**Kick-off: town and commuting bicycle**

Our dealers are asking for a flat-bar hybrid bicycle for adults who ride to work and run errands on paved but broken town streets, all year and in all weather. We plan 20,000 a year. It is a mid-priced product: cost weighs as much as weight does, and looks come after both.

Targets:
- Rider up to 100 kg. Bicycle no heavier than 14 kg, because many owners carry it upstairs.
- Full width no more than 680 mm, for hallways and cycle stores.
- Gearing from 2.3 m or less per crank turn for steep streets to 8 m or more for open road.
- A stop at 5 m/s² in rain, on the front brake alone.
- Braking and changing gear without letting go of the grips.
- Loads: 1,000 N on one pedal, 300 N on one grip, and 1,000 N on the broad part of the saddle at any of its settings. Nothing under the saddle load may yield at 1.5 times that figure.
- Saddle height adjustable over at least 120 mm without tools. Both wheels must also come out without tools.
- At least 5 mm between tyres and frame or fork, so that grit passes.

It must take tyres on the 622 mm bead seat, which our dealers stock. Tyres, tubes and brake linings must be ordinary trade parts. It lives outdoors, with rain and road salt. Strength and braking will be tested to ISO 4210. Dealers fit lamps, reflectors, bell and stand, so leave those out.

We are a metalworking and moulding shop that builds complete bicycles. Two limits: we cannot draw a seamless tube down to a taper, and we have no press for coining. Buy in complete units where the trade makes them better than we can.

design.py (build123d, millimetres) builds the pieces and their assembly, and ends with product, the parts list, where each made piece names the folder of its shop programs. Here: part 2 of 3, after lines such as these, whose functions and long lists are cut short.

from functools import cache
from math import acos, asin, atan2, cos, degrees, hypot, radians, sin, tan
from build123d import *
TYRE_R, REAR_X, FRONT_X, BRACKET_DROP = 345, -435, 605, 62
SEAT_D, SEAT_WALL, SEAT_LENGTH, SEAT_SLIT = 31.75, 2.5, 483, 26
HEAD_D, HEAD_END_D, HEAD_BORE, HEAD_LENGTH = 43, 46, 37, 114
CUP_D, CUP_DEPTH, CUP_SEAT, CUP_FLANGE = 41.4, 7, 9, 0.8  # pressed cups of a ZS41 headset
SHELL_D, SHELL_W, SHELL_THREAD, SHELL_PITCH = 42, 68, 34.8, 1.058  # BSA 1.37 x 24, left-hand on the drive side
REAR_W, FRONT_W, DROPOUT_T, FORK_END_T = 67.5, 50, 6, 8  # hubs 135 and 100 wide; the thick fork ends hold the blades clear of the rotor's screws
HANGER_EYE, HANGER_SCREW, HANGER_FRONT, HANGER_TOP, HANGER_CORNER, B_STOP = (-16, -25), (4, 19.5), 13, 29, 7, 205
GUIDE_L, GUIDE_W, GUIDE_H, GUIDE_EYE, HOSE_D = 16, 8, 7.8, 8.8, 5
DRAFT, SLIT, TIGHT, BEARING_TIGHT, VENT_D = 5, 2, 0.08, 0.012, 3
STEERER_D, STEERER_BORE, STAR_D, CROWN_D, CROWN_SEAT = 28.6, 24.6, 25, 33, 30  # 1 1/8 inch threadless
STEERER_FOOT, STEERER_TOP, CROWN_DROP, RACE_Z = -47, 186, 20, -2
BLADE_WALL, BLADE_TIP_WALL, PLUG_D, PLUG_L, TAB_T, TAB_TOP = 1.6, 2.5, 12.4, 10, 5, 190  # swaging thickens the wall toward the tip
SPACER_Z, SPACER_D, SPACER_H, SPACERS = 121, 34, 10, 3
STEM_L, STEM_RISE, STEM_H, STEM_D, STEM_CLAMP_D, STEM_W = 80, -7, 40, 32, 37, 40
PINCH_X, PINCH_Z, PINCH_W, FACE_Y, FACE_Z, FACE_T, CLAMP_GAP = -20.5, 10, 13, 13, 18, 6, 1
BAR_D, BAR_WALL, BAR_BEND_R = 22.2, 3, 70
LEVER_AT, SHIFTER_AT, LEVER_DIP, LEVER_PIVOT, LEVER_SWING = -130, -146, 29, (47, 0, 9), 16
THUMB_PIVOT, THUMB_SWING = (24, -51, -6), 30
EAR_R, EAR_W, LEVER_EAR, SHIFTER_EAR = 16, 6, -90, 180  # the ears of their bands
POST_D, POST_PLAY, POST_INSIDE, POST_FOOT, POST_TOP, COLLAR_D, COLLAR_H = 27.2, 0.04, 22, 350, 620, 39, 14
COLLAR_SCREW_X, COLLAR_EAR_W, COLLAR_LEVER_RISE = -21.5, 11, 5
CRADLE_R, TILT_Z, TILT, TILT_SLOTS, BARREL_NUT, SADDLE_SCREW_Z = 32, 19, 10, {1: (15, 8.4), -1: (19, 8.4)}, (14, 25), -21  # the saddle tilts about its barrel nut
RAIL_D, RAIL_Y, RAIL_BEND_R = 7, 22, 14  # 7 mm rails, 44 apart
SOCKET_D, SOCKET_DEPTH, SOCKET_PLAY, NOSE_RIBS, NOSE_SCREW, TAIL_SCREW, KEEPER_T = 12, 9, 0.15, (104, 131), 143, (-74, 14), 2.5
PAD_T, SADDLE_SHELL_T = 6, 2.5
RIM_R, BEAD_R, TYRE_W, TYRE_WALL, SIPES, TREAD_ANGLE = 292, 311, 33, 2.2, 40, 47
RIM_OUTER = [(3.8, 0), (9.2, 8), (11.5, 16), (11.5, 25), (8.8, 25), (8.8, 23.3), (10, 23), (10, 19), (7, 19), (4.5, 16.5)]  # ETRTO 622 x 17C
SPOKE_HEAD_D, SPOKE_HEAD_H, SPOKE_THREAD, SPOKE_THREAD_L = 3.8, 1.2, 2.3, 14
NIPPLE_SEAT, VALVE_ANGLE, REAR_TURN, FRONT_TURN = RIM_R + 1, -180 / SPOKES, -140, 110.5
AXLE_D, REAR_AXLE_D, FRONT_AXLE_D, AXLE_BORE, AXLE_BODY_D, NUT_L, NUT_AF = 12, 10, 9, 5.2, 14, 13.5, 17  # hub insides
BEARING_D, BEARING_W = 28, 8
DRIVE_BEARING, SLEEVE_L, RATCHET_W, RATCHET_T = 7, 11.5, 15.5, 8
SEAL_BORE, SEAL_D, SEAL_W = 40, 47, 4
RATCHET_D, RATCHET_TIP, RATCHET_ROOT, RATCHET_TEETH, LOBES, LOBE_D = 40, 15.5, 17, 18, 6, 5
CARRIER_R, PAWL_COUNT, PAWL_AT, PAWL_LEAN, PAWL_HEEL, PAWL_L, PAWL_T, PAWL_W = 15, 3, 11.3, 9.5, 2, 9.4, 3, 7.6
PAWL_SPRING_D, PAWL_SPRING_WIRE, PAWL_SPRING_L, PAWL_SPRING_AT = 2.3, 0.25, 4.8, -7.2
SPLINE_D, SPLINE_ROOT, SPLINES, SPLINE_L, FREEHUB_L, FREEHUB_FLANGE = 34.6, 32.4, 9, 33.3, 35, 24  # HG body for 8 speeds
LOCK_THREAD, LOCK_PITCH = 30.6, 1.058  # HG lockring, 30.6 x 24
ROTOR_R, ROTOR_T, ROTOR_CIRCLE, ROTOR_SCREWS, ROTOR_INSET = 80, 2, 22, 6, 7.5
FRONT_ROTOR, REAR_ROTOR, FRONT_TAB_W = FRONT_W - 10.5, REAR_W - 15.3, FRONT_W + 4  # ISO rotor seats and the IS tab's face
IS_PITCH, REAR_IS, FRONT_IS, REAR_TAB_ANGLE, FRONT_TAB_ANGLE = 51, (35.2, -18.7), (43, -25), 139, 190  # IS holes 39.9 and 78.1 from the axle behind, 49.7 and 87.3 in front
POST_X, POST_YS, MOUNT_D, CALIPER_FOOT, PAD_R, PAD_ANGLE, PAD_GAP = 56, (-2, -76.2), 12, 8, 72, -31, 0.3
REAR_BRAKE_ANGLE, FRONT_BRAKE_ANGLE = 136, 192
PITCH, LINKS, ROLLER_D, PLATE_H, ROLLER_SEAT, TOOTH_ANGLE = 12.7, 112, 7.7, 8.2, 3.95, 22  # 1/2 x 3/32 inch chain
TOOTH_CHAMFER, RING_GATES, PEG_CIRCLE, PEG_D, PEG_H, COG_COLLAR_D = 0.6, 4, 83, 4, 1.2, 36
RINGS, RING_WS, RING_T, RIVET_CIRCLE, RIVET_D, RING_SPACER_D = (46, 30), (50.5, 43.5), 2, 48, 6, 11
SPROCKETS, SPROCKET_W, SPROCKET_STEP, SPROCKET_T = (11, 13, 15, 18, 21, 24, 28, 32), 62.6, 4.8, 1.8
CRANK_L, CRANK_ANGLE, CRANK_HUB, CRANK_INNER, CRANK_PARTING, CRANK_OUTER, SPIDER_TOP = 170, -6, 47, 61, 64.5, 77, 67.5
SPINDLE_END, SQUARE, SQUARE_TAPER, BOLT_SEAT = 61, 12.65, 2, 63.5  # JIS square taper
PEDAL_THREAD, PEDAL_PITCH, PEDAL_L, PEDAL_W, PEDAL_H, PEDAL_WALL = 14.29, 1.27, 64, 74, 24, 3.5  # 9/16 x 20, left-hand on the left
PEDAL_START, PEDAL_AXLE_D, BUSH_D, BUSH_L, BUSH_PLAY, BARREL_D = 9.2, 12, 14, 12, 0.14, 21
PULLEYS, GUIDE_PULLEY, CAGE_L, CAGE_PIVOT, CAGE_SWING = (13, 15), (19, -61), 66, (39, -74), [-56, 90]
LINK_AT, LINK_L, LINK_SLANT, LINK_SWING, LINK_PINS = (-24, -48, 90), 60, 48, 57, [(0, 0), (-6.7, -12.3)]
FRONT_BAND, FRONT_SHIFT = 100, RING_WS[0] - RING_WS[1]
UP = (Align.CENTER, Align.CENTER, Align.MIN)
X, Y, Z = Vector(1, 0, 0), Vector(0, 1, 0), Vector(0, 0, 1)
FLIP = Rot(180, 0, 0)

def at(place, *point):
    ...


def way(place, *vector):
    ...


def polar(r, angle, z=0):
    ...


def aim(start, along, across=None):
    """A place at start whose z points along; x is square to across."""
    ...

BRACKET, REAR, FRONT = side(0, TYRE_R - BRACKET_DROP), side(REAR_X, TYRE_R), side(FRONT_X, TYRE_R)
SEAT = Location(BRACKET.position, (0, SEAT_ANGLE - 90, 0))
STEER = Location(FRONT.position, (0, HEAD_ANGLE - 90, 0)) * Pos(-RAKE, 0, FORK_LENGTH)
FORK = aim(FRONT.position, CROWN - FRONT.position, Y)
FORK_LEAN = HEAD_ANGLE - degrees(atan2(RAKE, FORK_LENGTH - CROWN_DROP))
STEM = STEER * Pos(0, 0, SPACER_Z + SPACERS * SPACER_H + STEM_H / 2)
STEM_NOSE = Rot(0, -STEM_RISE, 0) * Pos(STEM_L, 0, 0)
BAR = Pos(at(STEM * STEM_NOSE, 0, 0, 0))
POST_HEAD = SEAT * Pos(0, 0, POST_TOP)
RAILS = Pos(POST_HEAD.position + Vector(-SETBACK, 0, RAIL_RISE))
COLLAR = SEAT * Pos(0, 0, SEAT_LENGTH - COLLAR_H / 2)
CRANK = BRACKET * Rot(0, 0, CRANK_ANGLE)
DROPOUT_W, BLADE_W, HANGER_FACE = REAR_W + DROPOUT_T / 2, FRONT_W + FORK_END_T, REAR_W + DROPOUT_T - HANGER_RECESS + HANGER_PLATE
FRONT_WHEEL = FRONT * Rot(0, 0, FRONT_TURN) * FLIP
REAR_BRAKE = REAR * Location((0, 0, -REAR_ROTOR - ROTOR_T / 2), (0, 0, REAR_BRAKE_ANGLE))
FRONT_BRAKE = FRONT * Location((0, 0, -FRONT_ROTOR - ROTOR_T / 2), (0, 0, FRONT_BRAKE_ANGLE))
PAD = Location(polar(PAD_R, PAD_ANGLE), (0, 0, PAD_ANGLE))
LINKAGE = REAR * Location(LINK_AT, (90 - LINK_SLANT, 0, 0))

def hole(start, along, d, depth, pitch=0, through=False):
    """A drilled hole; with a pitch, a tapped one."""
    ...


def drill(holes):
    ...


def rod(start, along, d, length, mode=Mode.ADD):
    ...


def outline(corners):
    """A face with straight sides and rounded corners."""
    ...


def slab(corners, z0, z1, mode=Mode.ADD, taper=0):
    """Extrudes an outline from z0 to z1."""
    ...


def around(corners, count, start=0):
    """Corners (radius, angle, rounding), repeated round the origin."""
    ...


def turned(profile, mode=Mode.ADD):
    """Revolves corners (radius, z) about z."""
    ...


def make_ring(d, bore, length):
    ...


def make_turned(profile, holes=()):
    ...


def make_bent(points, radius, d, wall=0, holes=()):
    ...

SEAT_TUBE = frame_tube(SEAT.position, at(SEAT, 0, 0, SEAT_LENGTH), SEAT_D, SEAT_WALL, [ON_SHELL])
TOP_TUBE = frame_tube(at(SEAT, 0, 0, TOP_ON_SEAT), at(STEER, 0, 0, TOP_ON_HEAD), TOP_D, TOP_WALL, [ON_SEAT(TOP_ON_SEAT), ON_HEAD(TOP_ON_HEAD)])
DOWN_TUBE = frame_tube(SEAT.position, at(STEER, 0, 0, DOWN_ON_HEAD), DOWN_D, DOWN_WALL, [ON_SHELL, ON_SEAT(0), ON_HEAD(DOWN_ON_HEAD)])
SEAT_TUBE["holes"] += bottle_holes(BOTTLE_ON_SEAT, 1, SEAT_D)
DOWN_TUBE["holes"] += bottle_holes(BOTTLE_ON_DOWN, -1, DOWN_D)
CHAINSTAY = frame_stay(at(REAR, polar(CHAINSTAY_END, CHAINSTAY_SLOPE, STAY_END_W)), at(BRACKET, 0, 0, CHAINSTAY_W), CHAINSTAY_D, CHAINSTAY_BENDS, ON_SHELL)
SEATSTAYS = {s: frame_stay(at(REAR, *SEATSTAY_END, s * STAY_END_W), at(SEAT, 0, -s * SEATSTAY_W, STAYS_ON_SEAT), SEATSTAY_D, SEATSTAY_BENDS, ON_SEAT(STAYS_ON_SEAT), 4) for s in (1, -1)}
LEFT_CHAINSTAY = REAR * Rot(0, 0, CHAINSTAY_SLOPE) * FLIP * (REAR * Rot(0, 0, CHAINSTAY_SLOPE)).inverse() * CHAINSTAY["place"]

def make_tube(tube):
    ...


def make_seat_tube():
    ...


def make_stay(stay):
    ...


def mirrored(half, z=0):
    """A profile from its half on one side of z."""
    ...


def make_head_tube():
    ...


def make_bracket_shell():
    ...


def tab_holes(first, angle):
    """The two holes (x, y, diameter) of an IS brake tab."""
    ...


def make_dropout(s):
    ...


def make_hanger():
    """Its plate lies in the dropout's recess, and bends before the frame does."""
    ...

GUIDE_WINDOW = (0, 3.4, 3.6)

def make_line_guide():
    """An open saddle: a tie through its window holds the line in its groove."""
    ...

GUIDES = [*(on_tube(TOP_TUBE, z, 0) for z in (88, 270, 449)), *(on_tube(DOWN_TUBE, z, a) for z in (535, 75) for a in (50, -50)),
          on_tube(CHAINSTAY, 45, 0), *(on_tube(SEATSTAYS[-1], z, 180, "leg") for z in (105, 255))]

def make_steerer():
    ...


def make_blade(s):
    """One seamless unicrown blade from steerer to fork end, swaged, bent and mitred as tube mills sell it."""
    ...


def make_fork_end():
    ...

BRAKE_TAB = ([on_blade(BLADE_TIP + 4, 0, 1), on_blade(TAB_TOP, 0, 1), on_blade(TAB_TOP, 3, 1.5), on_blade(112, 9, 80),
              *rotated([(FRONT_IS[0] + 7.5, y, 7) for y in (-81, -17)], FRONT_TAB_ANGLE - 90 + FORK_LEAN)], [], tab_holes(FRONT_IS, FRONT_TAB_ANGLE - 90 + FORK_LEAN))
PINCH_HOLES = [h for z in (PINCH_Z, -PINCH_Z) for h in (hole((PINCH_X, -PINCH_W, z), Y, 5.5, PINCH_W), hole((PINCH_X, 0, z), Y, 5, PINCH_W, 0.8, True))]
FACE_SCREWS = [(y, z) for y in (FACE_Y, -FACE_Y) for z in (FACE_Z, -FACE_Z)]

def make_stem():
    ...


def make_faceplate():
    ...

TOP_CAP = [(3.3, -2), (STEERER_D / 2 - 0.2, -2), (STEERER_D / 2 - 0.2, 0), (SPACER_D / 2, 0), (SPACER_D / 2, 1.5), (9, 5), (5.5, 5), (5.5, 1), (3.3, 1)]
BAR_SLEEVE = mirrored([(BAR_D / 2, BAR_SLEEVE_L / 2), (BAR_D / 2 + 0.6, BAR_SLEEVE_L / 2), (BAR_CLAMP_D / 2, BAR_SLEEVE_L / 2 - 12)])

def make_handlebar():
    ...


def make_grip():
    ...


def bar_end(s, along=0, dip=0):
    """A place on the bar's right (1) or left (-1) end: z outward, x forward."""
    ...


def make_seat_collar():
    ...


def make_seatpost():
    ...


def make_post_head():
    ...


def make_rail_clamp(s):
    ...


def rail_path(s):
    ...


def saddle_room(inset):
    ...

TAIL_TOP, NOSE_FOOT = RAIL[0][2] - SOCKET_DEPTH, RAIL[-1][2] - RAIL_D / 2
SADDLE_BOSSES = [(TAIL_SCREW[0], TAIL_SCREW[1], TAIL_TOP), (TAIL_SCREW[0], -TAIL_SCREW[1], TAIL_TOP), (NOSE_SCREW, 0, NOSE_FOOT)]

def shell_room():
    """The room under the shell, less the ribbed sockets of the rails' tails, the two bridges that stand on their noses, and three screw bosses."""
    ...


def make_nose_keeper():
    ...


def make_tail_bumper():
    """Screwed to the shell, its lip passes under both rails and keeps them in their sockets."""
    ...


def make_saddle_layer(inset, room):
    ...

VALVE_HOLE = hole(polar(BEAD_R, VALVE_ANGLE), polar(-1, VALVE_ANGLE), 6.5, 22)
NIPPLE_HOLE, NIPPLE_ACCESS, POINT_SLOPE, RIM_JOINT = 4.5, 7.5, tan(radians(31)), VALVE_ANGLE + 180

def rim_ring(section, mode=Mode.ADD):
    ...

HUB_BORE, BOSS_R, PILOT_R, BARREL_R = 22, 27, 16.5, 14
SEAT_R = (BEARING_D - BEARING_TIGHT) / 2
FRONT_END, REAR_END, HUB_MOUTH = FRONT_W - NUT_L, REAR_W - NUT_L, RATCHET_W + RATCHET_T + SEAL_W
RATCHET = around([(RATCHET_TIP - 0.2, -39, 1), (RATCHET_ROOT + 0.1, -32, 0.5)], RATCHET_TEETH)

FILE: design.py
PAWL = [(-PAWL_T / 2, 0), (-PAWL_T / 2, -PAWL_L + 0.15, 0.4), (PAWL_T / 2, -PAWL_L, 0.4), (PAWL_T / 2, 0)]  # a straight strut from its heel to the tooth
PAWL_POCKET = [(-1.6, -0.8), (-4.4, -10, 1), (-4.4, -16), (7, -16), (7, -3), (1.7, -0.8)]
PAWLS = [Rot(0, 0, 360 * k / PAWL_COUNT) * Location((PAWL_AT, 0, RATCHET_W + 0.3), (0, 0, PAWL_LEAN)) for k in range(PAWL_COUNT)]
SPRING_HOLES = [hole(at(place, 3, PAWL_SPRING_AT, PAWL_W / 2), way(place, -X), 2.5, 3 + PAWL_T / 2 + PAWL_SPRING_L) for place in PAWLS]
CASSETTE_START = SPROCKET_W - (len(SPROCKETS) - 1) * SPROCKET_STEP - SPROCKET_T / 2
FREEHUB_END, FREEHUB_BEARINGS = CASSETTE_START + FREEHUB_L, (DRIVE_BEARING + BEARING_W + SLEEVE_L, REAR_END - BEARING_W)
FREEHUB_BORE, FREEHUB_CORE, LOCK_L = 15, 10, 5.5
FREEHUB_INSIDE = [(LOCK_THREAD / 2, FREEHUB_END), (LOCK_THREAD / 2, REAR_END), (SEAT_R, REAR_END), (SEAT_R, FREEHUB_BEARINGS[0]), (10, FREEHUB_BEARINGS[0]), (10, FREEHUB_BEARINGS[0] - 0.5)]
FREEHUB_NOSE = [(SPLINE_ROOT / 2 - 0.1, FREEHUB_END), (SPLINE_ROOT / 2 - 0.1, CASSETTE_START + SPLINE_L)]  # the smallest sprocket's blind splines pass over it


def make_ratchet_ring():
    with BuildPart() as piece:
        Cylinder(RATCHET_D / 2 - 0.05, RATCHET_T, align=UP)
        with PolarLocations(RATCHET_D / 2 - 0.5, LOBES):
            Cylinder(LOBE_D / 2 - 0.05, RATCHET_T, align=UP)
        slab(RATCHET, 0, RATCHET_T, Mode.SUBTRACT)
    return piece.part


def make_pawl():
    with BuildPart() as piece:
        Cylinder(PAWL_HEEL, PAWL_W, align=UP)
        slab(PAWL, 0, PAWL_W)
    return piece.part


def splines(play=0):
    """The nine HG splines; the first is narrow, and leaves the wide groove for a sprocket's key. Play is added all round."""
    half, gap = 10 + degrees(play / (SPLINE_D / 2)), 1.2
    tip, root = SPLINE_D / 2 + play, SPLINE_ROOT / 2 + play
    spline = lambda less: [(root, less - half - gap, 0), (tip, less - half, 0), (tip, less / 2, 0), (tip, half, 0), (root, half + gap, 0), (root, 180 / SPLINES, 0)]
    return [corner for k in range(SPLINES) for corner in around(spline(0 if k else 7), 1, 360 * k / SPLINES)]


def freehub_blank():
    with BuildPart() as blank:
        rod((0, 0, RATCHET_W + 0.3), Z, 2 * CARRIER_R, FREEHUB_FLANGE - RATCHET_W - 0.3)
        with Locations(PAWLS):
            Cylinder(PAWL_HEEL + 0.05, FREEHUB_FLANGE, align=UP, mode=Mode.SUBTRACT)
            add(Solid.extrude(outline(PAWL_POCKET), Z * FREEHUB_FLANGE), mode=Mode.SUBTRACT)
        rod((0, 0, FREEHUB_FLANGE), Z, SEAL_BORE, CASSETTE_START - FREEHUB_FLANGE)
        slab(splines(), CASSETTE_START, FREEHUB_END)
        rod((0, 0, 0), Z, FREEHUB_CORE, FREEHUB_END, Mode.SUBTRACT)
    return blank.part


def make_freehub_body():
    with BuildPart() as piece:
        add(freehub_blank())
        turned([(0, FREEHUB_END), *FREEHUB_INSIDE, (FREEHUB_BORE / 2, FREEHUB_INSIDE[-1][1]), (FREEHUB_BORE / 2, 0), (0, 0)], Mode.SUBTRACT)
        turned([*FREEHUB_NOSE, *((SPLINE_D, z) for _, z in FREEHUB_NOSE[::-1])], Mode.SUBTRACT)
        drill(SPRING_HOLES)
    return piece.part


LOCK_D, LOCK_T, COG_SPACER_D = 35, 2, 37
LOCK_SPLINES = around([(10.8, -8, 0), (11.8, -7, 0), (11.8, 7, 0), (10.8, 8, 0)], 12)  # for the cassette tool: 12 splines, 23.4 across
LOCKRING = [(LOCK_THREAD / 2 - 0.6, -LOCK_L - 1), (LOCK_THREAD / 2, -LOCK_L - 0.4), (LOCK_THREAD / 2, -2.6), (LOCK_THREAD / 2 - 0.8, -2), (LOCK_THREAD / 2 - 0.8, 0), (LOCK_D / 2, 0), (LOCK_D / 2, LOCK_T)]


def make_lockring():
    with BuildPart() as piece:
        turned([(0, -LOCK_L - 1), *LOCKRING, (0, LOCK_T)])
        slab(LOCK_SPLINES, -2 * LOCK_L, 2 * LOCK_T, Mode.SUBTRACT)
    return piece.part


RINGS_TURNED = {  # outside, bore, length
    "Headset spacer": (SPACER_D, STEERER_D + 0.2, SPACER_H), "Axle sleeve": (AXLE_BODY_D, AXLE_D + 0.2, SLEEVE_L),
    "Ring spacer": (RING_SPACER_D, RIVET_D + 0.2, FRONT_SHIFT - RING_T)}


def make_cassette_spacer():
    with BuildPart() as piece:
        Cylinder(COG_SPACER_D / 2, SPROCKET_STEP - SPROCKET_T, align=UP)
        slab(splines(0.15), 0, SPROCKET_STEP, Mode.SUBTRACT)
    return piece.part


# ---- Blanked discs: an outline, windows, and round holes (x, y, diameter)
def pitch_radius(n):
    return PITCH / 2 / sin(radians(180 / n))


def teeth(n, gates=0):
    """A chain wheel's outline, with a roller's seat on +x. At each shift gate two teeth are lower, so that the chain can cross."""
    seat, low = sin(radians(TOOTH_ANGLE + 180 / n)), {n * g // gates + k for g in range(gates) for k in (0, 1)}
    root = pitch_radius(n) - ROLLER_SEAT / seat
    return [corner for k in range(n) for corner in around([(root, 0, ROLLER_SEAT), (root * seat / sin(radians(TOOTH_ANGLE)), 180 / n, 1.8 if k in low else 1)], 1, 360 * k / n)]


def tooth_flank(n, t):
    """The chamfer that leads a tooth into the chain, on the upper face."""
    return [(pitch_radius(n), t / 2), (pitch_radius(n) + 3.6, t / 2 - TOOTH_CHAMFER)]


def circle_of(r, count, d, start=0):
    return [(x, y, d) for x, y, _ in around([(r, 0, 0)], count, start)]


def sprocket(n):
    inner, outer = SPLINE_D / 2 + 5, pitch_radius(n) - ROLLER_SEAT - 5
    gates = n - max((m for m in SPROCKETS if m < n), default=n)
    return teeth(n, gates), [splines(0.1)], circle_of(outer - min(outer - inner, 12) / 2, SPLINES, round(min(outer - inner, 12))) if n > 18 else []


RIVETS = circle_of(RIVET_CIRCLE, 4, RIVET_D + 0.1, 45)
PEGS = circle_of(PEG_CIRCLE, RING_GATES, PEG_D, 20)
LARGE_RING = teeth(RINGS[0], RING_GATES), [around([(68, -27, 8), (66.5, 0, 60), (68, 27, 8), (39, 34, 4), (39, 56, 4)], 4)], RIVETS + circle_of(76, 4, 7, 45)
SMALL_RING = teeth(RINGS[1]), [around([(47, -24, 16), (47, 24, 16), (38, 45, 10)], 4)], RIVETS
ROTOR_WINDOW = [(31, 4, 2.5), (50, -15, 30), (65, -33, 1.5), (65, -16, 55), (65, 2, 55), (65, 19, 2.5), (50, 35, 30), (32, 50, 2.5), (32, 27, 25)]
ROTOR = (ROTOR_R, [around(ROTOR_WINDOW, 1, 360 * k / ROTOR_SCREWS) for k in range(ROTOR_SCREWS)],
         [(0, 0, 2 * PILOT_R + 0.3), *circle_of(ROTOR_CIRCLE, ROTOR_SCREWS, 5.3), *circle_of(70.3, 24, 5.5), *circle_of(74.7, 24, 5.5, 7.5)])


def make_disc(disc, t):
    edge, windows, holes = disc
    with BuildPart() as piece:
        with BuildSketch(Plane.XY.offset(-t / 2)):
            add(outline(edge)) if isinstance(edge, list) else Circle(edge)
            for window in windows:
                add(outline(window), mode=Mode.SUBTRACT)
            for size in {d for *_, d in holes}:
                with Locations([(x, y) for x, y, d in holes if d == size]):
                    Circle(size / 2, mode=Mode.SUBTRACT)
        extrude(amount=t)
    return piece.part


def make_chain_wheel(n, disc, t, pegs=()):
    """Pegs are half sheared toward the small ring, and pick the chain up."""
    with BuildPart() as piece:
        add(make_disc(disc, t))
        turned(mirrored([(0, t / 2), *tooth_flank(n, t)]), Mode.INTERSECT)
        for x, y, d in pegs:
            rod((x, y, -t / 2), -Z, d, PEG_H)
            rod((x, y, t / 2), -Z, d, PEG_H, Mode.SUBTRACT)
    return piece.part


def make_sprocket(n):
    return make_chain_wheel(n, sprocket(n), SPROCKET_T)


def make_top_sprocket():
    """Its splines lie in a collar, which is also its spacer, and leave the ring under the teeth whole."""
    with BuildPart() as piece:
        rod((0, 0, -SPROCKET_T / 2), -Z, COG_COLLAR_D, SPROCKET_STEP - SPROCKET_T)
        slab(splines(0.1), 0, -SPROCKET_STEP, Mode.SUBTRACT)
        add(make_chain_wheel(SPROCKETS[0], (teeth(SPROCKETS[0]), [], []), SPROCKET_T))
        Cylinder(SPLINE_ROOT / 2 + 0.12, 2 * SPROCKET_STEP, mode=Mode.SUBTRACT)
    return piece.part


# ---- Cranks and pedals
CRANK_ARM = [(0, -17), (CRANK_L + 14, -14, 13), (CRANK_L + 14, 14, 13), (0, 17)]

SPIDER = around([(21, 0, 28), (63, 36.5, 5), (63, 53.5, 5)], 4)

CRANK_BORE = hole((0, 0, CRANK_OUTER), -Z, 21, CRANK_OUTER - BOLT_SEAT)
PULLER_THREAD = hole((0, 0, CRANK_OUTER), -Z, 22, 11, 1)  # M22 x 1 for a crank puller
PEDAL_HOLE = hole((CRANK_L, 0, CRANK_OUTER), -Z, PEDAL_THREAD, CRANK_OUTER - CRANK_INNER, PEDAL_PITCH, True)
RIVET_HOLES = [hole((x, y, CRANK_OUTER), -Z, d, 30) for x, y, d in RIVETS]


def square_taper(top):
    size = SQUARE + 2 * (SPINDLE_END - CRANK_HUB) * tan(radians(SQUARE_TAPER))
    return Solid.extrude_taper(Pos(0, 0, CRANK_HUB) * Face.make_rect(size, size), Z * (top - CRANK_HUB), SQUARE_TAPER)


def crank_forging(spider):
    with BuildPart() as forging:
        turned([(0, CRANK_HUB), (17.5, CRANK_HUB, 2), (20, CRANK_PARTING), (18.5, CRANK_OUTER, 3), (0, CRANK_OUTER)])
        slab(CRANK_ARM, CRANK_PARTING, CRANK_INNER, taper=12)
        slab(CRANK_ARM, CRANK_PARTING, CRANK_OUTER, taper=12)
        if spider:
            slab(SPIDER, CRANK_PARTING, SPIDER_TOP, taper=25)
            slab(SPIDER, CRANK_PARTING, CRANK_INNER - 1, taper=DRAFT)
            with Locations(*((x, y, RING_WS[0] + RING_T / 2) for x, y, _ in RIVETS)):
                Cone(6.2, 7.2, CRANK_INNER - RING_WS[0] - RING_T / 2, align=UP)
        add(square_taper(BOLT_SEAT + 0.5), mode=Mode.SUBTRACT)
    return forging.part


def make_crank(spider):
    with BuildPart() as piece:
        add(crank_forging(spider))
        drill([CRANK_BORE, PULLER_THREAD, PEDAL_HOLE] + (RIVET_HOLES if spider else []))
    return piece.part


PEDAL_END = PEDAL_START + PEDAL_W + 1.2
PEDAL_STUD = [(PEDAL_THREAD / 2 - 0.8, -16), (PEDAL_THREAD / 2, -15.2), (PEDAL_THREAD / 2, -3.2), (6.2, -2.3), (6.2, 0)]
PEDAL_JOURNAL = [((PEDAL_AXLE_D - BUSH_PLAY) / 2, PEDAL_START - 1.2), ((PEDAL_AXLE_D - BUSH_PLAY) / 2, PEDAL_END), (3.2, PEDAL_END), (3.2, PEDAL_END + 2), (4, PEDAL_END + 2.8),
                 (4, PEDAL_END + 11.2), (3.2, PEDAL_END + 12)]
PEDAL_AF = 17
BUSH_SEATS = [hole((0, 0, z), (0, 0, s), BUSH_D - 0.06, BUSH_L) for z, s in ((0, 1), (PEDAL_W, -1))]


def make_pedal_spindle():
    with BuildPart() as piece:
        turned([(0, PEDAL_STUD[0][1]), *PEDAL_STUD, *PEDAL_JOURNAL, (0, PEDAL_JOURNAL[-1][1])])
        with BuildSketch():
            RegularPolygon(PEDAL_AF / 2, 6, major_radius=False)
        extrude(amount=PEDAL_JOURNAL[0][1])
    return piece.part


def pedal_core():
    """Half of the pedal's bore, from its end to its middle."""
    return make_turned([(0, 0), (BUSH_D / 2 - 0.2, 0), (BUSH_D / 2 - 0.6, PEDAL_W / 2), (0, PEDAL_W / 2)])


def pedal_moulding():
    bar = PEDAL_L / 2 - PEDAL_WALL / 2
    with BuildPart() as piece:
        for s in (1, -1):
            with BuildSketch(Plane((0, 0, PEDAL_W / 2), X, s * Y)):
                RectangleRounded(PEDAL_L, PEDAL_W - 2, 5)
                RectangleRounded(PEDAL_L - 2 * PEDAL_WALL, PEDAL_W - 2 - 2 * PEDAL_WALL, 2, mode=Mode.SUBTRACT)
            extrude(amount=PEDAL_H / 2 - 4, taper=1)
            with BuildSketch(Plane((0, s * (PEDAL_H / 2 - 4), PEDAL_W / 2), X, s * Y)):
                with GridLocations(2 * bar, 12, 2, 5):
                    RectangleRounded(PEDAL_WALL - 0.5, 7, 1)
            extrude(amount=4, taper=5)
        Cylinder(BARREL_D / 2, PEDAL_W, align=UP)
        add([pedal_core(), Pos(0, 0, PEDAL_W) * FLIP * pedal_core()], mode=Mode.SUBTRACT)
    return piece.part


def make_pedal_body():
    with BuildPart() as piece:
        add(pedal_moulding())
        drill(BUSH_SEATS)
    return piece.part


# ---- Chain
def chain_run(cage_angle):
    """Each wheel in the chain's order, with the pitches that wrap it and the pitches of the straight that follows."""
    guide = Vector(*GUIDE_PULLEY, SPROCKET_W)
    wheels = [(at(REAR.inverse() * BRACKET, 0, 0, RING_WS[0]), RINGS[0], 1), (Z * SPROCKET_W, SPROCKETS[0], 1), (guide, PULLEYS[0], -1), (guide + polar(CAGE_L, cage_angle), PULLEYS[1], 1)]
    straights = []
    for (a, m, s), (b, n, t) in zip(wheels, wheels[1:] + wheels[:1]):
        span = hypot(b.X - a.X, b.Y - a.Y)
        heading = degrees(atan2(b.Y - a.Y, b.X - a.X) + asin((s * pitch_radius(m) - t * pitch_radius(n)) / span))
        straights.append((heading, a + polar(pitch_radius(m), heading - 90 * s), b + polar(pitch_radius(n), heading - 90 * t)))
    return [dict(centre=c, n=n, turn=s, entry=before[0] - 90 * s, wrap=s * (after[0] - before[0]) % 360 * n / 360, start=after[1], end=after[2], run=(after[2] - after[1]).length / PITCH)
            for (c, n, s), before, after in zip(wheels, straights[-1:] + straights, straights)]


def lay_chain():
    """The cage swings until the chain is taut; the pins then step on from a seat of the large ring."""
    low, high = -130, -60
    for _ in range(24):
        run = chain_run(angle := (low + high) / 2)
        low, high = (angle, high) if sum(w["wrap"] + w["run"] for w in run) > LINKS else (low, angle)
    pins, s = [], (CRANK_ANGLE - run[0]["entry"]) * RINGS[0] / 360 % 1
    for w in run:
        w["place"] = REAR * Location(w["centre"], (0, 0, w["entry"] + w["turn"] * s * 360 / w["n"]))
        while s < w["wrap"] + w["run"] and len(pins) < LINKS:
            if s < w["wrap"]:
                pins.append(w["centre"] + polar(pitch_radius(w["n"]), w["entry"] + w["turn"] * s * 360 / w["n"]))
            else:  # the chain skews only where it is clear of the teeth
                p, skew = w["start"] + (w["end"] - w["start"]) * (s - w["wrap"]) / w["run"], (s - w["wrap"] - 4) / max(w["run"] - 8, 1)
                pins.append(Vector(p.X, p.Y, w["start"].Z + (w["end"].Z - w["start"].Z) * min(max(skew, 0), 1)))
            s += 1
        s -= w["wrap"] + w["run"]
    return run, [Location(Plane((p + q) / 2, q - p, (q - p).cross(Z.cross(q - p)))) for p, q in zip(pins, pins[1:] + pins[:1])]


CHAIN_WHEELS, CHAIN_LINKS = lay_chain()
CASSETTE = CHAIN_WHEELS[1]["place"] * Location((0, 0, -SPROCKET_W), (0, 0, 360 / SPROCKETS[0]))
REAR_WHEEL = CASSETTE * Rot(0, 0, REAR_TURN)
PULLEY_PLACES = [w["place"] for w in CHAIN_WHEELS[2:]]


def chain_link(inner):
    with BuildPart() as link:
        for s in (1, -1):
            with BuildSketch(Plane.XY.offset(s * (1.65 if inner else 2.75))):
                Rectangle(PITCH, 5)
                with GridLocations(PITCH, 0, 2, 1):
                    Circle(PLATE_H / 2)
            extrude(amount=0.45, both=True)
        with GridLocations(PITCH, 0, 2, 1):
            Cylinder(*((ROLLER_D / 2, 3) if inner else (1.8, 7)))
    return link.solid()


def make_chain():
    links = chain_link(False), chain_link(True)
    with BuildPart() as unit:
        add([links[k % 2].moved(place) for k, place in enumerate(CHAIN_LINKS)])
    return unit.part


# ---- Bought units, to their outside sizes
DERAILLEUR_T = 14


def make_derailleur_body():
    with BuildPart() as unit:
        low, stop, back = HANGER_FACE, Vector(*HANGER_EYE, HANGER_FACE - 3) + polar(11.8, B_STOP), polar(1, B_STOP - 90)
        slab([(-12, -15, 8), (-48, -30, 12), (-46, -77, 3), (-37, -77, 2), (-36, -37, 4), (-4, -35, 8)], low, low + DERAILLEUR_T)
        rod((-45, -72, low + DERAILLEUR_T / 2), -X, 8, 10)  # barrel adjuster
        rod(stop + back * 8 - Z * 3, Z, 7, 12)
        rod(stop, back, 3.4, 15)  # the B screw bears on the hanger's stop
        drill([hole((*HANGER_EYE, low), Z, 10, DERAILLEUR_T)])
        with Locations(REAR.inverse() * LINKAGE):
            add(knuckle(-1))
    return unit.part


def knuckle(s):
    """One end of the parallelogram, with its two pins."""
    (x0, y0), (x1, y1) = LINK_PINS
    with BuildPart() as end:
        with BuildSketch():
            for x, y in LINK_PINS:
                with Locations((x, y)):
                    Circle(5)
            add(outline([(x0, y0 + 2), (x1, y1 - 2), (x0 + s * 17, y1 - 2), (x0 + s * 17, y0 + 2)]))
        extrude(amount=6, both=True)
        with Locations(*LINK_PINS):
            Cylinder(2, 17)
    return end.part


def make_derailleur_link():
    with BuildPart() as unit:
        with BuildSketch():
            add(outline([(-5, -5, 4.9), (LINK_L + 5, -5, 4.9), (LINK_L + 5, 5, 4.9), (LINK_L - 9, 8.5, 20), (9, 8.5, 20), (-5, 5, 4.9)]))
        extrude(amount=8.2, both=True)
        slab([(-6, -6), (LINK_L + 6, -6), (LINK_L + 6, 9), (LINK_L - 9, 9), (LINK_L - 9, 6), (9, 6), (9, 9), (-6, 9)], -6.1, 6.1, Mode.SUBTRACT)
        with Locations((0, 0), (LINK_L, 0)):
            Cylinder(2.04, 20, mode=Mode.SUBTRACT)
    return unit.part


def make_derailleur_cage():
    guide, tension = (w["centre"] for w in CHAIN_WHEELS[2:])
    u, v, pivot = tension.X, tension.Y, CAGE_PIVOT
    plate = [(guide.X - 12, guide.Y + 12, 10), (u - 6, v + 44, 20), (u - 30, v + 15, 25), (u - 31, v - 3, 3), (u - 41, v - 6, 3), (u - 41, v - 15, 3), (u - 28, v - 18, 6), (u - 13, v - 36, 15), (u + 18, v - 34, 4),
             (u + 9, v + 2, 30), (u + 11, v + 32, 20), (pivot[0] + 12, pivot[1] - 2, 9), (guide.X + 10, guide.Y + 12, 10)]
    with BuildPart() as unit:
        for w in (SPROCKET_W - 5.5, SPROCKET_W + 4):
            slab(plate, w, w + 1.5)
        for du, dv, d in ((-12, 10, 12), (-12, -9, 8), (1, -15, 10), (1, 31, 9)):
            rod((u + du, v + dv, SPROCKET_W - 6), Z, d, 12, Mode.SUBTRACT)
        for centre in (guide, tension):
            rod(centre - Z * 5, Z, 8, 10)
            rod(centre + Z * 5, Z, 9, 2.5)
        rod((u - 37, v - 10.5, SPROCKET_W - 5), Z, 4, 10)
        rod((*pivot, SPROCKET_W + 5), Z, 8, 16)
    return unit.part


def make_derailleur_knuckle():
    with BuildPart() as unit:
        rod((*CAGE_PIVOT, SPROCKET_W + 5.6), Z, 15, 19.4)  # the barrel of the cage spring
        rod((CAGE_PIVOT[0] + 2, CAGE_PIVOT[1] + 4, LINK_AT[2] - 9), (7, 16, 1), 10, 15)
        with Locations(REAR.inverse() * LINKAGE * Pos(LINK_L, 0, 0)):
            add(knuckle(1))
        rod((*CAGE_PIVOT, SPROCKET_W), Z, 8.1, 21.1, Mode.SUBTRACT)
    return unit.part


def make_pulley(n):
    with BuildPart() as unit:
        add(make_disc((teeth(n), [], circle_of(pitch_radius(n) / 2 + 1, 5, n - 4)), 2))
        Cylinder(6.5, 7.8)
        Cylinder(4.04, 8, mode=Mode.SUBTRACT)
    return unit.part


FRONT_PLUNGER = polar(108, 98)
BAND = BRACKET.inverse() * SEAT * Pos(0, 0, FRONT_BAND + 7)
BAND_SCREWS = [hole((x, 7, 0), -Y, 5, 17, 0.8) for x in (22.5, -22.5)]


def band_half(s):
    with BuildPart() as half:
        Cylinder(SEAT_D / 2 + 2.5, 14)
        Box(54, 14 if s > 0 else 20, 10)
        split(bisect_by=Plane((0, s * CLAMP_GAP, 0), z_dir=s * Y))
        Cylinder(SEAT_D / 2, 14, mode=Mode.SUBTRACT)
        drill([{**h, "d": 5.5 if s > 0 else 5} for h in BAND_SCREWS])
    return half.part


def make_front_derailleur():
    with BuildPart() as unit:
        with Locations(FRONT_PLUNGER + Vector(-6, 2, 26)):
            Box(30, 16, 19)
        with Locations(BAND):
            add(band_half(-1))
        rod(FRONT_PLUNGER + Z * 22, Z, 10.1, FRONT_SHIFT + 3, Mode.SUBTRACT)
        with Locations(FRONT_PLUNGER + Z * 33):
            Box(6.1, 6.1, 8, mode=Mode.SUBTRACT)
    return unit.part


def make_front_cage():
    plate = around([(99, 88, 2), (113, 90, 3), (117, 108, 40), (110, 130, 60), (111, 157, 3), (102, 158, 3), (101, 135, 90), (101, 110, 90)], 1)
    with BuildPart() as unit:
        for w in (RING_WS[0] - 6.5, RING_WS[0] + 5.5):
            slab(plate, w, w + 1)
        rod(polar(106, 155, RING_WS[0] - 6), Z, 5, 12)
        with Locations(FRONT_PLUNGER + Z * 30):
            Box(6, 6, RING_WS[0] - 24, align=UP)
        rod(FRONT_PLUNGER + Z * (22 + FRONT_SHIFT), Z, 10, 3)
    return unit.part


def handed(part, s):
    return part if s > 0 else mirror(part, Plane.XZ)


def ear_screw(s, angle):
    """The place of the screw that closes a band on the right (1) or left (-1) of the bar."""
    return Rot(0, 0, s * angle) * aim((EAR_R, s * EAR_W, 0), s * Y)


def make_band(r, width, angle):
    screw = ear_screw(1, angle)
    with BuildPart() as band:
        Cylinder(r, width)
        with Locations(Rot(0, 0, angle) * Pos(EAR_R, 0, 0)):
            Box(10, 2 * EAR_W, width)
            Box(EAR_R, CLAMP_GAP, width, mode=Mode.SUBTRACT)
        drill([hole(at(screw, 0, 0, z), way(screw, -Z), d, depth) for z, d, depth in ((10, 9, 10), (0, 5.5, EAR_W), (-EAR_W, 5, 2 * EAR_W))])
    return band.part


def make_brake_master(s):
    with BuildPart() as unit:
        add(make_band(15, 12, LEVER_EAR))
        extrude(Plane.XZ * outline([(8, -6), (30, -20), (52, -8, 3), (53, 15, 5), (38, 14, 3), (24, 6, 6), (8, 6)]), 7, both=True)
        rod((38, 0, -2), -Z, 17, 42)
        rod((38, 0, -44), -Z, 9, 14)  # hose nut
        extrude(Plane.XZ * outline([(24, -38, 4), (48, -38, 4), (48, -8, 4), (24, -8, 4)]), 24, Y)  # reservoir
        extrude(Plane.XZ * outline([(36, 1), (60, 1), (60, 20), (36, 20)]), 4.1, both=True, mode=Mode.SUBTRACT)
        rod(Vector(LEVER_PIVOT) - Y * 7, Y, 5, 14)
        Cylinder(BAR_D / 2, 20, mode=Mode.SUBTRACT)
    return handed(unit.part, s)


def make_brake_lever():
    with BuildPart() as unit:
        extrude(Plane.XZ * outline([(-9, -5.5, 2), (5, -7, 5), (22, 14, 20), (22, 62, 60), (30, 84, 2.5), (24, 87, 2.5), (15, 62, 60), (13, 20, 14), (-8, 6, 3)]), 4, both=True)
        rod(Y * -5, Y, 5.06, 10, Mode.SUBTRACT)
    return unit.part


def make_shifter(s):
    x, y, z = THUMB_PIVOT
    with BuildPart() as unit:
        add(make_band(14.5, 10, SHIFTER_EAR))
        rod((2, -10, 0), (8, -20, -2), 9, 24)
        with Locations(aim((x, y, z), Y)):
            add(make_turned([(0, -6), (7, -6), (7, -4.1), (4, -4.1), (4, 0), (21, 0, 6), (21, 20, 8), (0, 20)]))
        rod((x + 8, y + 12, z - 16), -Z, 10, 22)  # barrel adjuster
        extrude(Plane.XZ.offset(-y - 5) * outline([(x + 14, z + 8), (x + 22, z + 42, 2), (x + 16, z + 44, 2), (x + 4, z + 14)]), 7, Y)  # release trigger
        Cylinder(BAR_D / 2, 20, mode=Mode.SUBTRACT)
    return handed(unit.part, s)


def make_thumb_lever():
    with BuildPart() as unit:
        extrude(Plane.XZ * outline([(11, -10, 7), (8, 11, 7), (-20, 14, 10), (-36, 36, 3), (-46, 28, 3), (-26, 2, 10), (-8, -10, 7)]), 1.95, both=True)
        rod(Y * -5, Y, 8.06, 10, Mode.SUBTRACT)
    return unit.part


HOSE_AT = Vector(72, -66, -19)


def make_caliper():
    with BuildPart() as unit:
        slab([(51, -56, 6), (62, -68, 6), (77, -66, 5), (85, -32, 6), (94, -22, 3), (83, -13, 5), (69, -20, 10), (51, -20, 8)], -24, 13)
        fillet(unit.edges().group_by(Axis.Z)[0] + unit.edges().group_by(Axis.Z)[-1], 2)
        with Locations((POST_X + CALIPER_FOOT / 2, sum(POST_YS) / 2, -ROTOR_INSET - 0.5)):
            Box(CALIPER_FOOT, POST_YS[0] - POST_YS[1] + MOUNT_D, MOUNT_D - 1)
        Cylinder(ROTOR_R + 2, 5, mode=Mode.SUBTRACT)
        with Locations(PAD):
            Box(14, 27, 10, mode=Mode.SUBTRACT)
            Cylinder(9.53, 19, mode=Mode.SUBTRACT)
        rod(HOSE_AT + Y * 3, -Y, 8, 15)  # hose fitting
        for y in POST_YS:
            with BuildSketch(Plane((POST_X, y, -ROTOR_INSET), Z, X)):
                SlotOverall(8.6, 6.4)  # the slots centre the pads on the rotor
            extrude(amount=CALIPER_FOOT, mode=Mode.SUBTRACT)
    return unit.part


def make_brake_pad():
    with BuildPart() as unit:
        rod((0, 0, 4.6), Z, 19, 4.9)
        with Locations((0, 0, ROTOR_T / 2 + PAD_GAP)):
            Box(13, 26, 3.4, align=UP)
    return unit.part


def adapter_holes(first, turn, t):
    """Two for the IS tab, whose face lies t from the rotor's middle, and two for the caliper."""
    return [*(hole((x, y, -t), Z, 6, t - 2.5, 1) for x, y, _ in tab_holes(first, turn)), *(hole((POST_X, y, -ROTOR_INSET), -X, 6, 11.6, 1) for y in POST_YS)]


ADAPTERS = {"Rear": adapter_holes(REAR_IS, REAR_TAB_ANGLE - REAR_BRAKE_ANGLE, REAR_W - REAR_ROTOR - ROTOR_T / 2),
            "Front": adapter_holes(FRONT_IS, FRONT_TAB_ANGLE - FRONT_BRAKE_ANGLE, FRONT_TAB_W - FRONT_ROTOR - ROTOR_T / 2)}


def make_adapter(holes):
    (low, high), face, t = POST_YS, holes[0]["at"].Z, holes[0]["depth"]
    with BuildPart() as unit:
        slab([(POST_X, low + 6), (POST_X, low - 6), (49, low - 12, 3), (49, high + 12, 3), (POST_X, high + 6), (POST_X, high - 6), (42, high - 6, 2), (38, high + 10, 10), (38, low - 12, 10), (42, low + 6, 2)], face, face + t)
        for h in holes[:2]:
            rod(h["at"], Z, MOUNT_D, t)
        drill(holes)
    return unit.part


def make_barrel_nut():
    with BuildPart() as unit:
        Cylinder(BARREL_NUT[0] / 2, BARREL_NUT[1], rotation=(90, 0, 0))
        Cylinder(4, BARREL_NUT[1], mode=Mode.SUBTRACT)
    return unit.part


def make_cable_tie():
    low, high = GUIDE_WINDOW[1] + 1.3, GUIDE_EYE + HOSE_D / 2
    loop = lambda grow: Plane.YZ * outline([(y, s * (GUIDE_W / 2 + grow), r) for y, s, r in ((low - grow, -1, grow), (high + grow, -1, 2.5 + grow), (high + grow, 1, 2.5 + grow), (low - grow, 1, grow))])
    with BuildPart() as unit:
        extrude(loop(1), 1.25, both=True)
        with Locations((0, high + 1.9, 0)):
            Box(4.4, 3.4, 4.4)
        extrude(loop(0), 3, both=True, mode=Mode.SUBTRACT)
    return unit.part


def make_freehub_seal():
    r = SEAL_BORE / 2
    return make_turned([(r + 0.6, 0), (SEAL_D / 2, 0), (SEAL_D / 2, SEAL_W), (r + 2.2, SEAL_W), (r + 2.2, 1.2), (r + 1.2, 1.2), (r + 0.6, 3.2), (r, 3.2), (r, 2.4)])


def make_cartridge():
    r, w = SHELL_THREAD / 2, SHELL_W / 2
    return make_turned([(15, -w + 4), (15, w - 12), (r, w - 12), (r, w), (r + 2, w), (r + 2, w + 2.5), (8.55, w + 2.5), (8.55, w - 4), (10.05, w - 4), (10.05, -w + 8), (8.55, -w + 8), (8.55, -w + 4)])


def make_bracket_spindle():
    with BuildPart() as unit:
        Cylinder(8.5, 2 * CRANK_HUB - 2)
        rod((0, 0, 8.1 - SHELL_W / 2), Z, 20, SHELL_W - 12.2)
        for place in (Pos(), FLIP):
            with Locations(place):
                add(square_taper(SPINDLE_END))
                Box(12, 12, CRANK_HUB, align=UP)
        drill([hole((0, 0, s * SPINDLE_END), (0, 0, -s), 8, 18) for s in (1, -1)])
    return unit.part


def make_bracket_adapter():
    r, w = SHELL_THREAD / 2, SHELL_W / 2
    return make_turned([(12, -w), (r, -w), (r, -w + 14), (15, -w + 14), (15, -w + 4), (12, -w + 4)])


def make_skewer(left, right):
    """A closed quick release between two faces; its lever lies along x."""
    with BuildPart() as unit:
        turned([(0, right + 11), (2.5, right + 11), (2.5, -left), (9.5, -left), (9.5, -left - 4), (7, -left - 8), (7, -left - 20, 3), (0, -left - 20)])
        extrude(Plane.XZ * outline([(0, -left - 10), (30, -left - 14, 40), (66, -left - 12, 1.5), (67, -left - 16, 1.5), (30, -left - 19, 40), (0, -left - 17)]), 5, both=True)
    return unit.part

def make_collar_lever():
    """A closed quick release; its lever curls round the far side of the collar."""
    w = COLLAR_EAR_W
    with BuildPart() as unit:
        rod(Y * w, -Y, 5, 2 * w + 11)
        rod(Y * w, Y, 8.8, 5)
        rod((0, w + 10, -5.5), Z, 12, 11)
        slab([(0, w + 12), (33, w + 13, 20), (43, 11, 10), (45, 2, 1.2), (48, 3, 1.2), (46, 13, 12), (35, w + 17, 22), (0, w + 15.5)], -4.5, 4.5)
    return unit.part


def casing(inset):
    """The room inside the tyre, or inside the tube."""
    half = [(BEAD_R - 1.9 + inset, inset / 2 - 4.3), (BEAD_R + 0.8 + inset / 2, inset - 7), (BEAD_R + 7, inset - 7)]
    return mirrored(half + [(TYRE_R - TYRE_W / 2 + p.X, p.Y) for a in (-115, -70, -25) for p in [polar(TYRE_W / 2 - TYRE_WALL - inset, a)]])


def make_tyre():
    crown, r, lip = Pos(TYRE_R - TYRE_W / 2, 0), TYRE_W / 2, RIM_R + RIM_OUTER[3][1]
    with BuildPart() as unit:
        with BuildSketch(Plane.XZ):
            add(crown * Circle(r, mode=Mode.PRIVATE))
            with Locations(*(crown * Rot(0, 0, s * TREAD_ANGLE) * Pos(r, 0) for s in (1, -1))):
                Rectangle(2, TYRE_W, mode=Mode.SUBTRACT)
            split(bisect_by=Plane.YZ.offset(lip))
            add(outline(mirrored([(lip + 1, -8.8), (lip - 1.7, -8.8), (lip - 2, -10), (BEAD_R, -10)])))
            add([outline(casing(0)), Pos(BEAD_R, 0) * Face.make_rect(4, 14)], mode=Mode.SUBTRACT)
        revolve(axis=Axis.Z)
        with Locations(*(Rot(0, 0, 360 * (k + s / 4) / SIPES) * crown * Rot(0, s * TREAD_ANGLE, 0) * Location((r, 0, 0), (s * 14, 0, 0)) for k in range(SIPES) for s in (1, -1))):
            Box(4.4, 28, 2, mode=Mode.SUBTRACT)
    return unit.part


def make_inner_tube():
    with BuildPart() as unit:
        turned(casing(0))
        turned(casing(1), Mode.SUBTRACT)
        rod(polar(BEAD_R - 1.4, VALVE_ANGLE), polar(-1, VALVE_ANGLE), 6, 40)
    return unit.part


def make_rim_tape():
    with BuildPart() as unit:
        rim_ring([(4.5, 16.5), (7, 19), (7, 19.8), (4.3, 17.1)])
        drill([VALVE_HOLE])
    return unit.part


def make_nipple():
    return make_turned([(SPOKE_THREAD / 2, -9), (2, -9), (2, 2 * POINT_SLOPE), (3.2, 3.2 * POINT_SLOPE), (3.2, 3.6), (SPOKE_THREAD / 2, 3.6)])


def make_screw(d, length, head, height, rounding=0.5):
    with BuildPart() as screw:
        turned([(0, -length), (d / 2, -length), (d / 2, 0), (head / 2, 0), (head / 2, height, rounding), (0, height)])
        with BuildSketch(Plane.XY.offset(height)):
            RegularPolygon(0.4 * d, 6, major_radius=False)
        extrude(amount=-height / 2, mode=Mode.SUBTRACT)
    return screw.part


def make_tapping_screw(length):
    return make_turned([(0, -length), (0.35, -length), (1.75, 2.8 - length), (1.75, 0), (3.3, 0), (3.3, 1.7), (2.25, 2.9), (0, 2.9)])


def make_nut(d, af, height):
    with BuildPart() as nut:
        with BuildSketch():
            RegularPolygon(af / 2, 6, major_radius=False)
            Circle(d / 2, mode=Mode.SUBTRACT)
        extrude(amount=height)
    return nut.part


def make_rivet(grip):
    return make_turned(mirrored([(0, 3.6), (5.25, 3.6, 3.5), (5.25, 0), (RIVET_D / 2, 0)], -grip / 2))


def make_star_nut():
    r = STAR_D / 2
    return make_turned([(3, 0), (r, 0), (r, -1), (5, -2), (5, -10), (r, -10), (r, -11), (5, -12), (3, -12)])


def make_headset_ring(bore, cover):
    """The turning part of a headset bearing, with its crown race or its cone and cover."""
    return make_turned([(bore / 2, CUP_DEPTH), (17.4, CUP_DEPTH), (17.4, 5), (18.4, 3.5), (17.4, 2), (17.4, -1), (HEAD_END_D / 2 - 1, -1), (HEAD_END_D / 2 - 1, -1.6), (SPACER_D / 2, -cover), (bore / 2, -cover)])


def make_headset_cup():
    return make_turned([(HEAD_END_D / 2 - 0.5, -CUP_FLANGE), (HEAD_END_D / 2 - 0.5, 0), (CUP_D / 2, 0), (CUP_D / 2, CUP_DEPTH), (17.45, CUP_DEPTH), (17.45, 5), (18.45, 3.5), (17.45, 2), (17.45, -CUP_FLANGE)])


if __name__ == "__main__":
    wheels, brakes, hands = (REAR_WHEEL, FRONT_WHEEL), (REAR_BRAKE, FRONT_BRAKE), (1, -1)
    cranks = CRANK, CRANK * Rot(0, 180, 0)
    pedals = [crank * Pos(CRANK_L, 0, CRANK_OUTER) for crank in cranks]
    fork_side = FRONT * Rot(0, 0, 90 - FORK_LEAN)
    rotors = REAR_WHEEL * Pos(0, 0, -REAR_ROTOR - ROTOR_T / 2), FRONT_WHEEL * Pos(0, 0, FRONT_ROTOR + ROTOR_T / 2) * FLIP
    bottles = [tube["place"] * aim(h["at"] + h["along"], -h["along"]) for tube in (SEAT_TUBE, DOWN_TUBE) for h in tube["holes"][-2:]]
    hub_bearings = [REAR * Pos(0, 0, w) for w in (-REAR_END, DRIVE_BEARING, *FREEHUB_BEARINGS)] + [FRONT * Pos(0, 0, w) for w in (-FRONT_END, FRONT_END - BEARING_W)]
    headset = STEER, STEER * Pos(0, 0, HEAD_LENGTH) * FLIP
    levers = [bar_end(s, LEVER_AT, LEVER_DIP) for s in hands]
    shifters = [bar_end(s, SHIFTER_AT) for s in hands]
    ear_screws = [place * ear_screw(s, angle) for places, angle in ((levers, LEVER_EAR), (shifters, SHIFTER_EAR)) for s, place in zip(hands, places)]
    thumbs = [place * Pos(THUMB_PIVOT[0], s * (THUMB_PIVOT[1] - 2.05), THUMB_PIVOT[2]) for s, place in zip(hands, shifters)]
    sprockets = [CASSETTE * Pos(0, 0, SPROCKET_W - k * SPROCKET_STEP) for k in range(len(SPROCKETS))]
    rivet_grip = SPIDER_TOP - RING_WS[1] + RING_T / 2
    spring_feet = [CASSETTE * aim(h["at"] + h["along"] * h["depth"], -h["along"]) for h in SPRING_HOLES]
    screw = cache(lambda d, length: make_screw(d, length, {5: 8.5, 6: 10, 8: 13}[d], d))
    copies = lambda piece, places: [place * piece for place in places]

    assembly = Compound(children=[
        STEER * make_head_tube(),  # Head tube-1
        TOP_TUBE["place"] * make_tube(TOP_TUBE),  # Top tube-1
        DOWN_TUBE["place"] * make_tube(DOWN_TUBE),  # Down tube-1
        SEAT_TUBE["place"] * make_seat_tube(),  # Seat tube-1
        BRACKET * make_bracket_shell(),  # Bracket shell-1
        *copies(make_stay(CHAINSTAY), [CHAINSTAY["place"], LEFT_CHAINSTAY]),  # Chainstay
        SEATSTAYS[1]["place"] * make_stay(SEATSTAYS[1]),  # Right seatstay-1
        SEATSTAYS[-1]["place"] * make_stay(SEATSTAYS[-1]),  # Left seatstay-1
        REAR * Pos(0, 0, DROPOUT_W) * make_dropout(1),  # Right dropout-1
        REAR * Pos(0, 0, -DROPOUT_W) * make_dropout(-1),  # Left dropout-1
        *copies(make_line_guide(), GUIDES),  # Line guide
        *copies(make_cable_tie(), GUIDES),  # Cable tie
        *copies(make_turned([(2.5, 1), (5, 1), (5, 0), (3.5, 0), (3.5, -12), (2.5, -12)]), bottles),  # Rivet nut
        *copies(screw(5, 12), [place * Pos(0, 0, 1) for place in bottles]),  # Bottle screw
        REAR * Pos(0, 0, HANGER_FACE) * make_hanger(),  # Hanger-1
        REAR * Pos(*HANGER_SCREW, HANGER_FACE) * make_screw(4, 8, 7.6, 2.2, 1.8),  # Hanger screw-1
        STEER * make_steerer(),  # Steerer-1
        FORK * make_blade(1),  # Right blade-1
        FORK * make_blade(-1),  # Left blade-1
        *copies(make_fork_end(), [fork_side * Rot(0, a, 0) * Pos(0, 0, BLADE_W) for a in (0, 180)]),  # Fork end
        fork_side * Pos(0, 0, -FRONT_TAB_W - TAB_T / 2) * make_disc(BRAKE_TAB, TAB_T),  # Brake tab-1
        headset[0] * make_headset_cup(),  # Lower headset cup-1
        headset[0] * make_headset_ring(CROWN_SEAT, -RACE_Z),  # Crown race-1
        headset[1] * make_headset_cup(),  # Upper headset cup-1
        headset[1] * make_headset_ring(STEERER_D, SPACER_Z - HEAD_LENGTH),  # Headset cone-1
        *copies(make_ring(*RINGS_TURNED["Headset spacer"]), [STEER * Pos(0, 0, SPACER_Z + k * SPACER_H) for k in range(SPACERS)]),  # Headset spacer
        STEER * Pos(0, 0, STEERER_TOP - 12) * make_star_nut(),  # Star nut-1
        STEM * make_stem(),  # Stem-1
        *copies(screw(5, 25), [STEM * aim(h["at"], -Y) for h in PINCH_HOLES[::2]]),  # Pinch screw
        STEM * Pos(0, 0, STEM_H / 2) * make_turned(TOP_CAP),  # Top cap-1
        STEM * Pos(0, 0, STEM_H / 2 + 1) * screw(6, 30),  # Cap screw-1
        STEM * STEM_NOSE * Plane.XZ.location * make_faceplate(),  # Faceplate-1
        *copies(screw(5, 20), [STEM * STEM_NOSE * aim((CLAMP_GAP + FACE_T, y, z), X) for y, z in FACE_SCREWS]),  # Faceplate screw
        BAR * make_handlebar(),  # Handlebar-1
        BAR * Rot(90, 0, 0) * make_turned(BAR_SLEEVE),  # Bar sleeve-1
        *copies(make_grip(), [bar_end(s) for s in hands]),  # Grip
        levers[0] * make_brake_master(1),  # Right brake master-1
        levers[1] * make_brake_master(-1),  # Left brake master-1
        levers[0] * Pos(LEVER_PIVOT) * make_brake_lever(),  # Right brake lever-1
        levers[1] * Pos(LEVER_PIVOT) * make_brake_lever(),  # Left brake lever-1
        shifters[0] * make_shifter(1),  # Right shifter-1
        shifters[1] * make_shifter(-1),  # Left shifter-1
        thumbs[0] * make_thumb_lever(),  # Right thumb lever-1
        thumbs[1] * make_thumb_lever(),  # Left thumb lever-1
        *copies(screw(5, 12), ear_screws),  # Lever screw
        COLLAR * make_seat_collar(),  # Seat collar-1
        COLLAR * Location((COLLAR_SCREW_X, 0, 0), (0, -COLLAR_LEVER_RISE, 0)) * make_collar_lever(),  # Collar lever-1
        COLLAR * aim((COLLAR_SCREW_X, -COLLAR_EAR_W, 0), -Y) * make_turned([(2.5, 0), (4.4, 0), (4.4, 6), (5.8, 7), (5.8, 13, 1.5), (2.5, 13)]),  # Collar nut-1
        SEAT * Pos(0, 0, POST_FOOT) * make_seatpost(),  # Seatpost-1
        POST_HEAD * make_post_head(),  # Post head-1
        RAILS * Plane.XZ.location * make_rail_clamp(-1),  # Rail rocker-1
        RAILS * Plane.XZ.location * make_rail_clamp(1),  # Rail clamp-1
        RAILS * Pos(0, 0, SADDLE_SCREW_Z) * FLIP * screw(8, 45),  # Saddle screw-1
        RAILS * Pos(0, 0, TILT_Z) * make_barrel_nut(),  # Saddle nut-1
        RAILS * make_bent(rail_path(1), RAIL_BEND_R, RAIL_D),  # Right rail-1
        RAILS * make_bent(rail_path(-1), RAIL_BEND_R, RAIL_D),  # Left rail-1
        RAILS * make_saddle_layer(PAD_T, shell_room()),  # Saddle shell-1
        RAILS * make_saddle_layer(0, saddle_room(PAD_T)),  # Saddle pad-1
        RAILS * make_tail_bumper(),  # Tail bumper-1
        RAILS * make_nose_keeper(),  # Nose keeper-1
        *copies(make_tapping_screw(13), [RAILS * Pos(x, y, z - KEEPER_T) * FLIP for x, y, z in SADDLE_BOSSES[:2]]),  # Bumper screw

        RAILS * Pos(NOSE_SCREW, 0, NOSE_FOOT - KEEPER_T) * FLIP * make_tapping_screw(9.5),  # Keeper screw-1
